Chip plants etch, clean, rinse and dry silicon wafers in batches. Operators and robots need an open wafer carrier cassette that holds a batch on edge through every bath, then stands on one end while a robot unloads the wafers lying level. Wafers must not touch, and the cassette must not contaminate them or carry acid onward.

Baths contain hydrofluoric, sulphuric, hydrochloric and nitric acid, ammonia, peroxide or deionised water. The maker supplies semiconductor plants. It has moulding, machining, welding, thermoforming and clean-room packing, with outside toolmakers and suppliers of resin, stock shapes and hardware.

| Item | Target or limit |
|---|---|
| Wafers | 25 of 200 × 0.725 mm (SEMI M1), 53 g each |
| Handler setting | pitch 4.76 ±0.05 mm; first pocket's middle 14.53 ±0.25 mm above platform |
| Slots at wafers' mid-height | facing bottoms 201–203.5 mm apart, 1.5–1.9 mm wide |
| Robot blade | 2.5 mm thick; passes between wafers and under the lowest |
| Platform guides | two, 120 long × 12 wide × 5 mm high, 4.5 mm apart, centred on wafer centre |
| Lifting fingers | one each side, 100 mm along stack, 8 mm wide, inner edges 220 mm apart |
| Tank locating bar | 8 wide × 4 mm high, crossing under the middle wafer |
| Wafer above tank floor | at least 5 mm |
| Envelope | 270 wide × 160 along stack × 240 mm high |
| Loaded mass | 3 kg maximum |
| Temperature | 20–180 °C |
| Handling | lifted full at 2 g, hot; lifting points squeezed together with 100 N, cold |
| Neighbouring wafers | never touch upright, however they lean |
| Drainage | no trapped liquid when upright |
| Volume, factory cost | 5,000 a year; €160 maximum |

## Design

## What the baths and the handler settle

Twenty-five wafers weigh 25 × 53 g = 1.33 kg, or 13 N. That is a small load, but at 180 °C the plastic is weak. The 3 kg limit leaves 1.67 kg for the cassette, so stiffness must come from folds and borders, not thick walls.

The handler fixes the stack: 24 × 4.76 = 114.24 mm between the outer wafers, plus 14.53 mm to the platform. In 160 mm that leaves 31 mm beyond the last wafer, too little for an end wall and a gloved hand behind a handle. An overhead handle loses too: 5 mm floor clearance, a 200 mm wafer and 40 mm for a hand make 245 mm, against 240. The lifting fingers therefore get ledges on the sides.

## Resin and route, chosen together

| Option | Verdict |
|---|---|
| Quartz | Etched by hydrofluoric acid |
| Polypropylene | Melts below 180 °C |
| PEEK | Attacked by strong sulphuric and nitric acid |
| PTFE, milled from solid | Resists all these baths, but cannot be injection moulded |
| PFA rods and plates, welded | Joints can hold acid; 25 pitches depend on jigs |
| PFA, injection moulded in one piece | Chosen |

Cost settles PTFE against PFA. A block of 244 × 144.6 × 216.5 mm weighs 16.4 kg at 2.15 g/cm³. At €160 that allows under €10 a kilo, before any cutting. The moulding weighs 1.0 kg.

One piece also removes screws and crevices. The PFA is natural, without filler or pigment. It gives no protection from static.

## Getting 25 pockets off one core

The core can leave through the bottom or the top. The wafers' seats must close in underneath, so it leaves through the top, and the inside widens upward by 0.5° a side.

The 24 ribs on each side are wedges. Their flanks flare 3°, so only the wafer's rim touches, and have 0.4° of draft along the draw. A pocket bottom is 1.7 mm wide at the wafers' mid-height, about 1.5 at the foot of the middle band and about 3.1 near the mouth. The wide mouth is the price of the draft; gabled rib tops turn it into a lead-in.

Facing bottoms are 202.5 mm apart, which gives a wafer 1.25 mm of play a side. There the ribs are 9.3 mm deep and overlap a centred wafer by 8.0 mm. Heating by 160 °C moves each rib tip out by 92 × 160 × 0.00016 = 2.4 mm, and 5.6 mm of overlap remains.

## Keeping neighbours from leaning together

Two rails with rounded tops carry the wafers at points 122 mm apart, with the lowest edge 7 mm above the floor.

On level seats, a wafer's foot can stand against either flank. With 1.1 mm of play at the foot and at mid-height, neighbours' tops can close by about 3.9 mm, and the gap is only 4.76 − 0.725 = 4.0 mm. So each pocket gets two small 35° ramps, one per rail, that slide the foot toward the platform end. Where the wafer touches, the effective slope is tan 35° × cos 37.5° = 0.56, well above PFA's friction of 0.1 to 0.3. The tops can then close by 1.1 × 179/79 = 2.5 mm, which leaves 1.5 mm for centred wafers.

## Open sides, tied at the ends

Solid sides would be stiffer but would block the flow between wafers. Instead, two bands, mostly 3 mm thick, tie the ribs: one at the wafers' widest point, one at the top. Between them are 25 slots a side, about 46 mm high. Below the middle band the ribs stand free as they bend in to the rails, which opens 25 more.

Corner posts and end walls hold the sides apart. Both walls are sunk panels with raised borders and a V above. The near wall is 2.8 mm thick, with an arch below. The platform end has a 3.5 mm crosspiece from 94.5 to 126 mm high, above a rectangular opening, so it looks like an H. It lets more liquid through but holds the rails less firmly.

## Standing two ways

Upright, the cassette stands on four feet per rail. The notches between them are 10 mm wide at their narrowest and 4.5 mm deep. They drain, and the middle pair drops over the tank bar.

On end, a whole moulded face could rock. Four pads, 0.4 mm high, carry it instead. Their plane is tilted to match the drafted flanks on which the wafers then lie, so the wafers lie level. A 3.5 mm wide index bar sits between the platform guides. It stops about 6 mm short of each post, so liquid runs off its ends when upright. The H wall leaves 4.0 mm under the lowest wafer for the blade.

## Lifting it hot

The side flanges are 4 mm thick and stand out 17 mm. Full, the cassette weighs 2.33 kg; at 2 g each flange takes 23 N. With that force at the finger's outer edge, the 3 mm band sees 23 × 14.3 / (100 × 3²/6) = 2.2 MPa, plus 0.1 MPa of tension, without help from the ribs. I allow 60% of yield: 2.4 MPa at 180 °C and 8.4 MPa cold.

Two upright tabs at the near end, with about 7 mm free behind them, give a hold when the cassette stands on end.

## The mould and the work after it

| Piece | Material | Process | What it asks of the shape |
|---|---|---|---|
| Cassette | PFA | Injection moulding, then milling off runner and gates | Walls mostly about 3 to 4 mm; draft along each draw; slots that open straight outward |

One cavity is enough: at five minutes a shot, 5,000 take 417 hours. The tool has a grooved core, a base with the sprue, two side slides and two end slides. Gates lie in the foot notches, off the soles and away from the pockets.

No parts are bought in; the firm buys resin and the tool. There is nothing to assemble. The order is: mould, cool on a fixture, trim, gauge with dummy wafers, leach, rinse, dry and bag.

## Check against the brief

| Target | Verdict |
|---|---|
| 25 wafers, pitch 4.76 ±0.05 | Count met; pitch to be tested on mouldings |
| First pocket 14.53 ±0.25 | Drawn at 14.53; to be tested |
| Slots at mid-height | Drawn at 202.5 and 1.7 mm; to be tested. The tool allows 4% shrinkage; at 4.7% the span falls to 201 |
| 2.5 mm blade | Met: 4.0 mm between wafers and under the lowest |
| Platform guides | Bar fits: 3.5 to 3.8 mm wide in a 4.5 mm gap. The 5 mm high guides clear the opening's rim by only 0.2 mm, so the rim must be sunk deeper unless mouldings prove flat enough |
| Lifting fingers | Met: flanges reach from 105 to 122 mm off centre, fingers from 110 to 118; the gussets leave 112 mm for their 100 mm length |
| Tank bar | Met: 1 mm free a side, 0.5 mm above |
| Floor clearance 5 mm | 7 mm cold; to be tested hot, where spread rails could bring it down to about 5 |
| Envelope | Met: 244 × 144.6 × 216.5 mm, within 270 × 160 × 240 |
| Loaded mass 3 kg | Met: 2.33 kg |
| 20–180 °C | PFA suits it; warp to be tested |
| Baths, contamination, acid carried onward | PFA resists all seven liquids; what it leaches, and any acid it soaks up and gives off later, must be measured |
| 2 g lift, hot | To be tested: 2.3 MPa in the top band against 2.4. The rails may spread about 2.5 mm each at the open H end, which would lower those wafers by about 2 mm |
| 100 N squeeze, cold | To be tested: the crosspiece as a plain plate sees 50 × 104 / (3.5 × 31.5²/6) = 9.0 MPa in bending, over the 8.4 allowed. Its 4 mm top border and the index bar, both about 9 mm deep, bring this to about 7, within the limit |
| Neighbours never touch | To be tested: I estimate 0.6 mm left at 180 °C, and 0.2 with the worst tolerances |
| Drainage | No closed hollows; to be tested |
| 5,000 a year | Met by one cavity, at the assumed cycle |
| €160 | Not costed; served by net-shape moulding, one cavity and no assembly. Resin, tool and clean-room work are still to be priced |

The weak spots are the H end, where I trade stiffness for flow, the top band when hot, and the gap between leaning wafers. All three stay open: the rails' spread, the hot stress with creep, and the lean need a full calculation before steel is cut. Where it fails, the answer is a taller crosspiece, a thicker top band or narrower pockets.

design.py (build123d, millimetres) builds the pieces and their assembly, and ends with product, the parts list, where each made piece names the folder of its shop programs. Its other words: bodies: what moves as one, the first standing still; order: each copy with the way it comes from, and how far; carries: the load of its use; yearly: how many are made in a year; spec: the ratings, loads, sizes and flows of such a product.

FILE: design.py
"""Open PFA cassette for 25 wafers of 200 mm: one moulding. X runs across the wafers, Y along the stack; the H end is at +Y."""
from math import radians, sin, sqrt, tan

from build123d import *


WIDTH, LENGTH, HEIGHT = 244, 144.5, 216.5
WALL = 3.5  # posts and pickup flanges
BORDER, LIP = 4, 3
DRAFT, SLIDE_DRAFT = 0.5, 1.5
THINNING = 0.3  # draft on short faces
EDGE_R, BLEND_R = 1, 1.5

WAFER, POCKETS, PITCH, FIRST_POCKET = 200, 25, 4.76, 14.53  # the first pocket's middle from the H end's pads
SPAN, POCKET_W = 202.5, 1.7  # at the wafers' axis: between facing bottoms; a bottom's width (1.5 to 1.9 from the seat to the middle band's top)
AXIS_Z = 107  # the wafers' axis
RIB_DEPTH, RIB_FLARE = 9.5, 3  # at the waist; the flanks flare, and so touch only a wafer's rim
RIB_DRAFT = 0.4  # the least at which the polished core draws; toward the mouth it opens the pockets to 3.1
LEG_SKEW = 0.8  # on their slope the ribs follow the plane of a wafer that lies on the +Y flanks, which leaves room to lift it
LEAD_IN, CREST_R, NOSE_R = 6, 0.3, 2  # the ribs' gabled tops
BACK_INSET, BACK_R = 3, 1.2  # the ribs' bare backs under the middle band
RIB_KNEE_Z, RIB_BEND_R = 22.5, 32  # a knee is where a 45 degree slope meets the rail's outer face
LAND_Y, LAND_DEPTH = 61.5, 16

# Side walls
BAND, BAND_Z, BAND_R = 3, 74.5, 2
SILL, SILL_Z = 2.2, 93  # below this height the pocket bottoms slope inward by so much, and keep their width
SLOT_Z, SLOT_H, SLOT_FLARE, SLOT_SINK = 145.5, 47, 8, 0.6
SLOT_INSET = 0.3  # the slots run out into the flanks here, without a ledge
RIDGE_X, POST_TOP_Z = 104.5, 212.5
CLIP_X, CLIP_Y = 106, 63.5
GUSSET_X, GUSSET_Y, GUSSET_Z, GUSSET_T = 118, 57.5, 192, 2.5
TAB_X, TAB_Z, TAB_R = 103, 150, 5

# Foot rails
RAIL_X, SEAT_R = 64, 1.8
RAMP, RAMP_R, RAMP_L = 35, 1.5, 3.5  # in each pocket the seat slopes up toward the -Y flank
FEET, FOOT_PITCH, FOOT_L, FOOT_H, FOOT_R = 4, 33, 23, 4.5, 2

# End walls
END_Y = 59.5  # where they start, inside the lands
POST_INSET, POST_KNEE_Z, POST_BEND_R = 11, 42, 10  # the posts' inner faces
SADDLE_X, SADDLE_TOP_Z, SADDLE_R = 56, 194.5, 10
NEAR_Y, NEAR_SADDLE_Z = 62, 109  # inner face at the top; floor of the V
FAR_Y, FAR_SADDLE_Z = 63, 126  # the H end; it leaves 4 for a robot's blade under the first wafer
NEAR_PANEL, FAR_PANEL = 2.8, 3.5  # thickness
PANEL_X, PANEL_R, PANEL_BEND_Z, PANEL_BEND_R = 58.5, 1, 150, 200
PANEL_TIP_Z, PANEL_TIP_INSET = 193, 9.5  # the sunk panels run further up, to core out the posts
LIP_Z, ARCH_R, ARCH_Z = 13, 39, 1
OPENING_Z, OPENING_R = 94.5, 8

# Outside of the H end
OPENING_RIM, RIM_SINK, RIM_RAMP = 2.5, 5.9, 30  # the rim is sunk beside the index bar
BAR_L, BAR_W = 168, 3.5  # the index bar, level with the wafers' axis; it drains at its ends, and guides 12 x 5 fit on both sides
PAD_W, PAD_L, PAD_H, PAD_Z = 1.2, 12, 0.4, (82, 200)  # the four contact pads on which it stands

LEAN, TAPER, FLARE, RIB_TAPER, SKEW = (tan(radians(angle)) for angle in (DRAFT, SLIDE_DRAFT, RIB_FLARE, RIB_DRAFT, LEG_SKEW))
RAIL_IN = RAIL_X - BORDER
SEAT_X = RAIL_X - BORDER / 2
SEAT_Z = AXIS_Z - sqrt((WAFER / 2 + SEAT_R) ** 2 - SEAT_X**2)  # centre of the rail's round top
STACK = POCKETS * PITCH
WAIST_Z = BAND_Z + 0.5  # where the ribs are thickest


def side_x(z, inset=0):
    """X of the pocket bottoms, or of a line so far inside them, at height z."""
    return SPAN / 2 - inset + (z - AXIS_Z) * LEAN


POST_TOP = (side_x(POST_TOP_Z, POST_INSET), POST_TOP_Z)
ROOF_SLOPE = (HEIGHT - POST_TOP_Z) / (RIDGE_X - POST_TOP[0])
MOUTH = (POST_TOP, (RIDGE_X, HEIGHT), (RIDGE_X, HEIGHT + BORDER))
UNDERSIDE = Plane((side_x(BAND_Z), 0, BAND_Z), z_dir=(-TAPER, 0, 1))  # of the middle band
# The H end face is parallel to the pockets' +Y flanks, draft included, so the wafers lie level when the cassette stands on it
H_FACE = Plane((0, (STACK - PITCH) / 2 + FIRST_POCKET - PAD_H, AXIS_Z), x_dir=(-1, 0, 0), z_dir=(0, 1, -RIB_TAPER - LEAN * FLARE))


def roof(x, below=0):
    """A point on, or below, the slope from the flange's ridge to the inside."""
    return x, HEIGHT - below - (RIDGE_X - x) * ROOF_SLOPE


def bend(inset, knee_z):
    """The corner between an upright line and its 45 degree slope."""
    run = (side_x(knee_z, inset) - RAIL_X) / (1 - LEAN)
    return RAIL_X + run, knee_z + run


def half_rib(inset, z=WAIST_Z):
    """Half a rib's thickness, so far from the pocket bottoms."""
    return (PITCH - POCKET_W) / 2 + (AXIS_Z - z) * RIB_TAPER - inset * FLARE


def side_plane(z):
    """Square to the leaning side wall: x along the stack, y inward from the pocket bottoms."""
    return Plane((side_x(z), 0, z), x_dir=(0, 1, 0), z_dir=(LEAN, 0, 1))


def wall_plane(way, inner_y):
    """An end wall's leaning inner face; its normal points out of the cassette."""
    return Plane((0, way * (inner_y - HEIGHT * LEAN), 0), x_dir=(-way, 0, 0), z_dir=(0, way, -LEAN))


def lying_in(plane, edges):
    return [e for e in edges if all(abs(plane.to_local_coords(e @ t).Z) < 0.001 for t in (0, 0.5, 1))]


def outline(*corners, mirrored=False):
    """A face from corners (x, y) or (x, y, radius), anticlockwise; mirrored adds the left half."""
    if mirrored:
        corners += tuple((-x, *rest) for x, *rest in corners[::-1])
    with BuildSketch() as face:
        Polygon(*[corner[:2] for corner in corners], align=None)
        for x, y, *radius in corners:
            if any(radius):
                fillet(face.vertices().sort_by_distance((x, y, 0))[0], radius[0])
    return face.sketch


def inner_outline(*top, knee_r=0):
    """The opening between the rails and between the corner posts, closed by the corners in top."""
    run = (POST_KNEE_Z - BORDER) * LEAN / (1 - LEAN)
    knee = (RAIL_IN + run, POST_KNEE_Z - BORDER + run, knee_r)
    return outline((RAIL_IN, 0), knee, (*bend(POST_INSET, POST_KNEE_Z), POST_BEND_R), *top, mirrored=True)


def saddle_outline(floor_z):
    """The flat-bottomed V in an end wall."""
    return outline((SADDLE_X, floor_z, SADDLE_R), (side_x(SADDLE_TOP_Z, POST_INSET), SADDLE_TOP_Z), *MOUTH, mirrored=True)


def room():
    """The inside, between the end walls, and the V over each of them."""
    with BuildPart() as inside:
        with BuildSketch(Plane.XZ):
            add(inner_outline(*MOUTH))
        extrude(amount=LENGTH, both=True)
        for way, inner_y in ((-1, NEAR_Y), (1, FAR_Y)):
            split(bisect_by=wall_plane(way, inner_y), keep=Keep.BOTTOM)
        for way, floor_z in ((-1, NEAR_SADDLE_Z), (1, FAR_SADDLE_Z)):
            with BuildSketch(Plane.XZ):
                add(saddle_outline(floor_z))
            extrude(amount=-way * LENGTH / 2)
    return inside.part


def plate(front, plan):
    """What a front view and a plan have in common."""
    with BuildPart() as body:
        with BuildSketch(Plane.XZ):
            add(front)
        extrude(amount=LENGTH, both=True)
        with BuildSketch():
            add(plan)
        extrude(amount=HEIGHT, mode=Mode.INTERSECT)
    return body.part


def punch(face, depth, taper=SLIDE_DRAFT):
    """A body that narrows along +Z."""
    with BuildPart() as body:
        with BuildSketch():
            add(face)
        extrude(amount=depth, taper=taper)
    return body.part


def leg(section, y=0):
    """The part of a rib or land that runs from the middle band round the bend into the rail."""
    corners = (side_x(WAIST_Z), WAIST_Z), bend(0, RIB_KNEE_Z), (SEAT_X, RIB_KNEE_Z - BORDER / 2)
    with BuildPart() as body:
        with BuildLine() as path:
            FilletPolyline([(x, y + min(x - corners[1][0], 0) * SKEW, z) for x, z in corners], radius=RIB_BEND_R)
        with BuildSketch(side_plane(WAIST_Z)):
            add(section)
        sweep(path=path.wire())
    return body.part


def tooth(back, back_r=0):
    """A rib's section at its waist: a slim wedge with a round tip."""
    apex, sine = half_rib(0) / FLARE, sin(radians(RIB_FLARE))
    return outline((-half_rib(back), back, back_r), (half_rib(back), back, back_r), (0, apex, (apex - RIB_DEPTH) * sine / (1 - sine)))


def rib():
    """A divider between two pockets. Below the bands the ribs stand free, with the lower wash slots between them."""
    rise = HEIGHT - WAIST_Z
    nose_x, nose_z = roof(side_x(HEIGHT, RIB_DEPTH - rise * RIB_TAPER + THINNING))
    with BuildPart() as divider:
        with BuildSketch(side_plane(WAIST_Z)) as waist:
            add(tooth(-BAND / 2))
        extrude(amount=-1)
        split(bisect_by=UNDERSIDE)
        add(side_plane(WAIST_Z) * punch(waist.sketch_local, rise, RIB_DRAFT))
        # A gabled top with a round nose leads the wafer in
        with BuildSketch(Plane((nose_x, 0, nose_z - THINNING), x_dir=(0, 1, 0), z_dir=(1, 0, ROOF_SLOPE))):
            add(outline((PITCH / 2, -HEIGHT), (PITCH / 2, -LEAD_IN), (CREST_R, 0, CREST_R), mirrored=True))
        extrude(amount=HEIGHT, both=True, mode=Mode.INTERSECT)
        with BuildSketch(Plane.XZ):
            add(outline((RAIL_X, 0), (RIDGE_X, 0), roof(RIDGE_X), (nose_x, nose_z, NOSE_R)))
        extrude(amount=PITCH, both=True, mode=Mode.INTERSECT)
        add(leg(tooth(BACK_INSET, BACK_R)))
        add(room(), mode=Mode.SUBTRACT)
    return divider.part


def side_wall():
    """The right side without its ribs: wall, lands, top flange, gussets, foot rail and pickup flange."""
    end, under_z, rail_z = LENGTH / 2, HEIGHT - BORDER, SEAT_Z + SEAT_R
    post_x, wall_x = side_x(HEIGHT, POST_INSET - WALL / 2), side_x(GUSSET_Z, -BAND / 2)
    outer = lambda inset: (LAND_Y + inset * TAPER, inset)
    flank = lambda inset: (STACK / 2 - half_rib(inset), inset)
    with BuildPart() as side:
        # The land that closes the outer pocket, and the wall outside the ribs
        waist = side_plane(WAIST_Z)
        with BuildSketch(waist.offset(-1)):
            add(outline(flank(-BAND), (*outer(-BAND), BAND_R), outer(LAND_DEPTH), flank(LAND_DEPTH)))
        extrude(amount=HEIGHT)
        split(bisect_by=Plane(waist.from_local_coords(flank(0)), z_dir=waist.x_dir - FLARE * waist.y_dir - RIB_TAPER * waist.z_dir))
        with BuildSketch(Plane(waist.origin, x_dir=-waist.y_dir, z_dir=-waist.x_dir)):
            add(outline((-SILL, -1), (BAND, -1), (BAND, HEIGHT), (0, HEIGHT), (0, SILL_Z - WAIST_Z)))
        extrude(amount=THINNING - STACK / 2)
        split(bisect_by=Plane.XY.offset(HEIGHT), keep=Keep.BOTTOM)
        split(bisect_by=UNDERSIDE)
        # Top flange with a clipped corner; it also caps the post
        add(plate(outline(roof(post_x, BORDER), roof(RIDGE_X, BORDER), (WIDTH / 2, under_z + THINNING), (WIDTH / 2, HEIGHT), roof(RIDGE_X), roof(post_x)),
                  outline((RIDGE_X, 0), (WIDTH / 2, 0), (WIDTH / 2, CLIP_Y), (CLIP_X, end), (post_x, end), (post_x, END_Y), (RIDGE_X, END_Y))))
        # Gusset under the flange
        root = GUSSET_T / 2
        add(plate(outline((wall_x, GUSSET_Z), (GUSSET_X, under_z + 1), (wall_x, under_z + 1)),
                  Pos(0, GUSSET_Y) * outline((wall_x, -root), (GUSSET_X, THINNING - root), (GUSSET_X, root - THINNING), (wall_x, root))))
        # Foot rail: its round top is the wafers' seat
        with BuildSketch(Plane.XZ):
            add(outline((RAIL_IN + FOOT_H * LEAN, FOOT_H), (RAIL_X, FOOT_H), (RAIL_X, rail_z, SEAT_R), (RAIL_IN + rail_z * LEAN, rail_z, SEAT_R)))
        extrude(amount=-LAND_Y)
        split(bisect_by=Plane.XZ, keep=Keep.BOTTOM)
        mirror(about=Plane.XZ)
        fillet(side.edges().filter_by(Axis.Y).sort_by_distance((side_x(under_z, -BAND), 0, under_z))[0], BLEND_R)  # the flange's root
        # The lands' legs
        land = outline((*flank(BACK_INSET), BACK_R), (*outer(BACK_INSET), BACK_R), outer(LAND_DEPTH), flank(LAND_DEPTH))
        add([leg(land, STACK / 2), leg(land.mirror(Plane.YZ), -STACK / 2)])
        # Ramps on the seat: each wafer's foot slides to its +Y flank, so that neighbours can't lean against each other
        with Locations((SEAT_X, 0, SEAT_Z)), GridLocations(0, PITCH, 1, POCKETS):
            Cylinder(RAMP_R, RAMP_L, rotation=(90 - RAMP, 0, 0), align=(Align.CENTER, Align.CENTER, Align.MIN))
        # Feet, with notches between them that drain and locate; the gates lie in the notches, off the soles
        with BuildSketch(Plane.YZ.offset(RAIL_X)), GridLocations(FOOT_PITCH, 0, FEET, 1):
            add(outline((FOOT_L / 2 - THINNING, 0, FOOT_R), (FOOT_L / 2, FOOT_H), mirrored=True))
        extrude(amount=-BORDER)
        split(bisect_by=Plane((RAIL_IN, 0, 0), z_dir=(1, 0, -LEAN)))
        # Pickup flange, at the near end only
        add(plate(outline((post_x, TAB_Z), (TAB_X, TAB_Z + THINNING, TAB_R), (TAB_X, under_z), (post_x, under_z)),
                  Pos(0, -end) * outline((post_x, 0), (TAB_X, 0), (TAB_X, WALL - THINNING), (post_x, WALL))))
    return side.part


def end_wall(way, inner_y, saddle_z, thickness, opening, rim, index_bar=False):
    """Two corner posts and the wall between them, before hollowing: a sunk panel with raised borders."""
    face = Plane((0, way * LENGTH / 2, 0), x_dir=(way, 0, 0), z_dir=(0, -way, 0))
    depth, inset, knee_z = LENGTH / 2 - END_Y, POST_INSET - WALL, POST_KNEE_Z - WALL * sqrt(2)
    with BuildSketch() as panel:
        add(inner_outline((side_x(PANEL_BEND_Z, POST_INSET), PANEL_BEND_Z, PANEL_BEND_R),
                          (side_x(PANEL_TIP_Z, PANEL_TIP_INSET), PANEL_TIP_Z),
                          (PANEL_X, saddle_z - BORDER, SADDLE_R + BORDER), knee_r=BORDER))
        add(offset(opening, rim, kind=Kind.INTERSECTION, mode=Mode.PRIVATE), mode=Mode.SUBTRACT)
        offset(amount=-PANEL_R)
        offset(amount=PANEL_R)  # in and out again rounds its corners
    with BuildPart() as end:
        with BuildSketch(face):
            add(outline((RAIL_X, FOOT_H), (RAIL_X, knee_z), (*bend(inset, knee_z), POST_BEND_R + WALL), (side_x(HEIGHT, inset), HEIGHT), mirrored=True))
        extrude(amount=depth)
        add(face * punch(opening, depth + 1), mode=Mode.SUBTRACT)
        add(split(face * punch(panel.sketch, depth), wall_plane(way, inner_y).offset(thickness), mode=Mode.PRIVATE), mode=Mode.SUBTRACT)
        if index_bar:  # the opening's rim ramps down under the bar, to clear an indexer's guides
            relief = outline((RAIL_IN + OPENING_R, OPENING_Z - RIM_SINK), (RAIL_IN + OPENING_R, OPENING_Z + OPENING_R), mirrored=True)
            add(face * punch(relief, RIM_SINK, RIM_RAMP), mode=Mode.SUBTRACT)
            with BuildSketch(face.offset(depth)), Locations((0, AXIS_Z)):
                SlotOverall(BAR_L, BAR_W + 2 * depth * TAPER)
            extrude(amount=-depth, taper=SLIDE_DRAFT)
    return end.part


def frame():
    """Side and end walls, hollowed, with their edges rounded."""
    with BuildSketch() as arch:
        Rectangle(2 * RAIL_IN, 2 * LIP_Z)
        with Locations((0, ARCH_Z)):
            Circle(ARCH_R)
        fillet([v for v in arch.vertices() if v.Y > ARCH_Z and abs(v.X) < ARCH_R], 2 * EDGE_R)
    with BuildSketch() as opening:
        RectangleRounded(2 * RAIL_IN, 2 * OPENING_Z, OPENING_R)
    with BuildPart() as body:
        add(side_wall())
        mirror(about=Plane.YZ)
        add(end_wall(-1, NEAR_Y, NEAR_SADDLE_Z, NEAR_PANEL, arch.sketch, LIP))
        add(end_wall(1, FAR_Y, FAR_SADDLE_Z, FAR_PANEL, opening.sketch, OPENING_RIM, index_bar=True))
        add(room(), mode=Mode.SUBTRACT)
        split(bisect_by=H_FACE, keep=Keep.BOTTOM)
        # The end faces and the flanges' rims
        near, sides = body.faces().group_by(Axis.Y)[0], body.faces().group_by(Axis.X)
        clips = [f for f in body.faces() if abs(f.center().X) > CLIP_X and abs(f.center().Y) > CLIP_Y]
        fillet([e for f in (*near, *sides[0], *sides[-1], *clips) for e in f.edges()] + lying_in(H_FACE, body.edges()), EDGE_R)
        # The back of each V, the corners between walls and posts, and the panels' floors
        for plane, thickness in ((wall_plane(-1, NEAR_Y), NEAR_PANEL), (wall_plane(1, FAR_Y), FAR_PANEL)):
            fillet([e for e in lying_in(plane, body.edges()) if e.center().Z > OPENING_Z + BORDER and abs(e.center().X) < side_x(0, LAND_DEPTH)], BLEND_R)
            fillet([e for e in lying_in(plane, body.edges()) if abs(e.center().X) > RAIL_X and e.is_interior], EDGE_R)
            fillet(lying_in(plane.offset(thickness), body.edges()), EDGE_R / 2)
        # The lands' noses and the top of the pocket bottoms, which a wafer meets on its way in
        for way in (-1, 1):
            post = Plane((way * side_x(0, POST_INSET), 0, 0), z_dir=(way, 0, -LEAN))
            fillet([e for e in lying_in(post, body.edges()) if abs(e.center().Y) < END_Y], EDGE_R)
            fillet(body.edges().filter_by(Axis.Y).sort_by_distance((way * side_x(HEIGHT), 0, HEIGHT))[0], EDGE_R)
        # Contact pads on the H end's posts
        with BuildSketch(H_FACE), Locations([(way * side_x(z, POST_INSET - WALL / 2), z - AXIS_Z) for way in (-1, 1) for z in PAD_Z]):
            SlotOverall(PAD_L, PAD_W, rotation=90)
        extrude(amount=PAD_H)
    return body.part


def wash_slots():
    """The upper row of slots, which parts the right wall into two bands; the backs of ribs and lands lie a little below them."""
    depth = BAND + 1
    half = lambda z: PITCH / 2 - half_rib(SLOT_INSET, SLOT_Z + z) + (depth + SLOT_INSET) * tan(radians(SLOT_FLARE))
    with BuildSketch() as window:
        Rectangle(2 * (LAND_Y + BAND), SLOT_H + 1)
    with BuildSketch() as row, GridLocations(PITCH, 0, POCKETS, 1):
        add(outline(*((half(z), z) for z in (-SLOT_H / 2, SLOT_H / 2)), mirrored=True))
    slots = punch(window.sketch, 1 + SLOT_SINK, SLOT_FLARE) + punch(row.sketch, depth + 1, SLOT_FLARE)
    return Plane(side_plane(SLOT_Z).origin, x_dir=(0, -1, 0), z_dir=(-1, 0, LEAN)).offset(-depth) * slots


def make_cassette():
    with BuildPart() as cassette:
        add(frame())
        divider = rib()
        with GridLocations(0, PITCH, 1, POCKETS - 1):
            add([divider, divider.mirror(Plane.YZ)])
        with PolarLocations(0, 2):
            add(wash_slots(), mode=Mode.SUBTRACT)
    return cassette.part


if __name__ == "__main__":
    cassette = make_cassette()
    assembly = Compound(children=[
        Location((0, 0, 0)) * cassette,  # Cassette-1
    ])

product = {
    "name": "Wafer cassette, PFA, for 25 wafers of 200 mm at 4.76 mm pitch",
    "yearly": 5000,
    "pieces": {"Cassette": {"folder": "cassette", "material": "PFA", "finish": "#eef1f4 plastic"}},  # natural, milky resin without pigment
    "bodies": {"cassette": ["Cassette-1"]},
    "order": [{"put": ["Cassette-1"]}],
    "carries": [{"on": ["Cassette-1"], "newtons": 13}],  # 25 wafers of 53 g
    "spec": {
        "mates": [["Cassette-1", "wafer slots 200"]],
        "wafer": WAFER,
        "wetted": ["Cassette-1"],
        "meets": ["HF", "H2SO4", "HCl", "HNO3", "NH4OH", "H2O2", "deionised water"],
        "range_c": [20, 180],
        "size": [WIDTH, LENGTH, HEIGHT],
        "grams": 1005,
    },
}
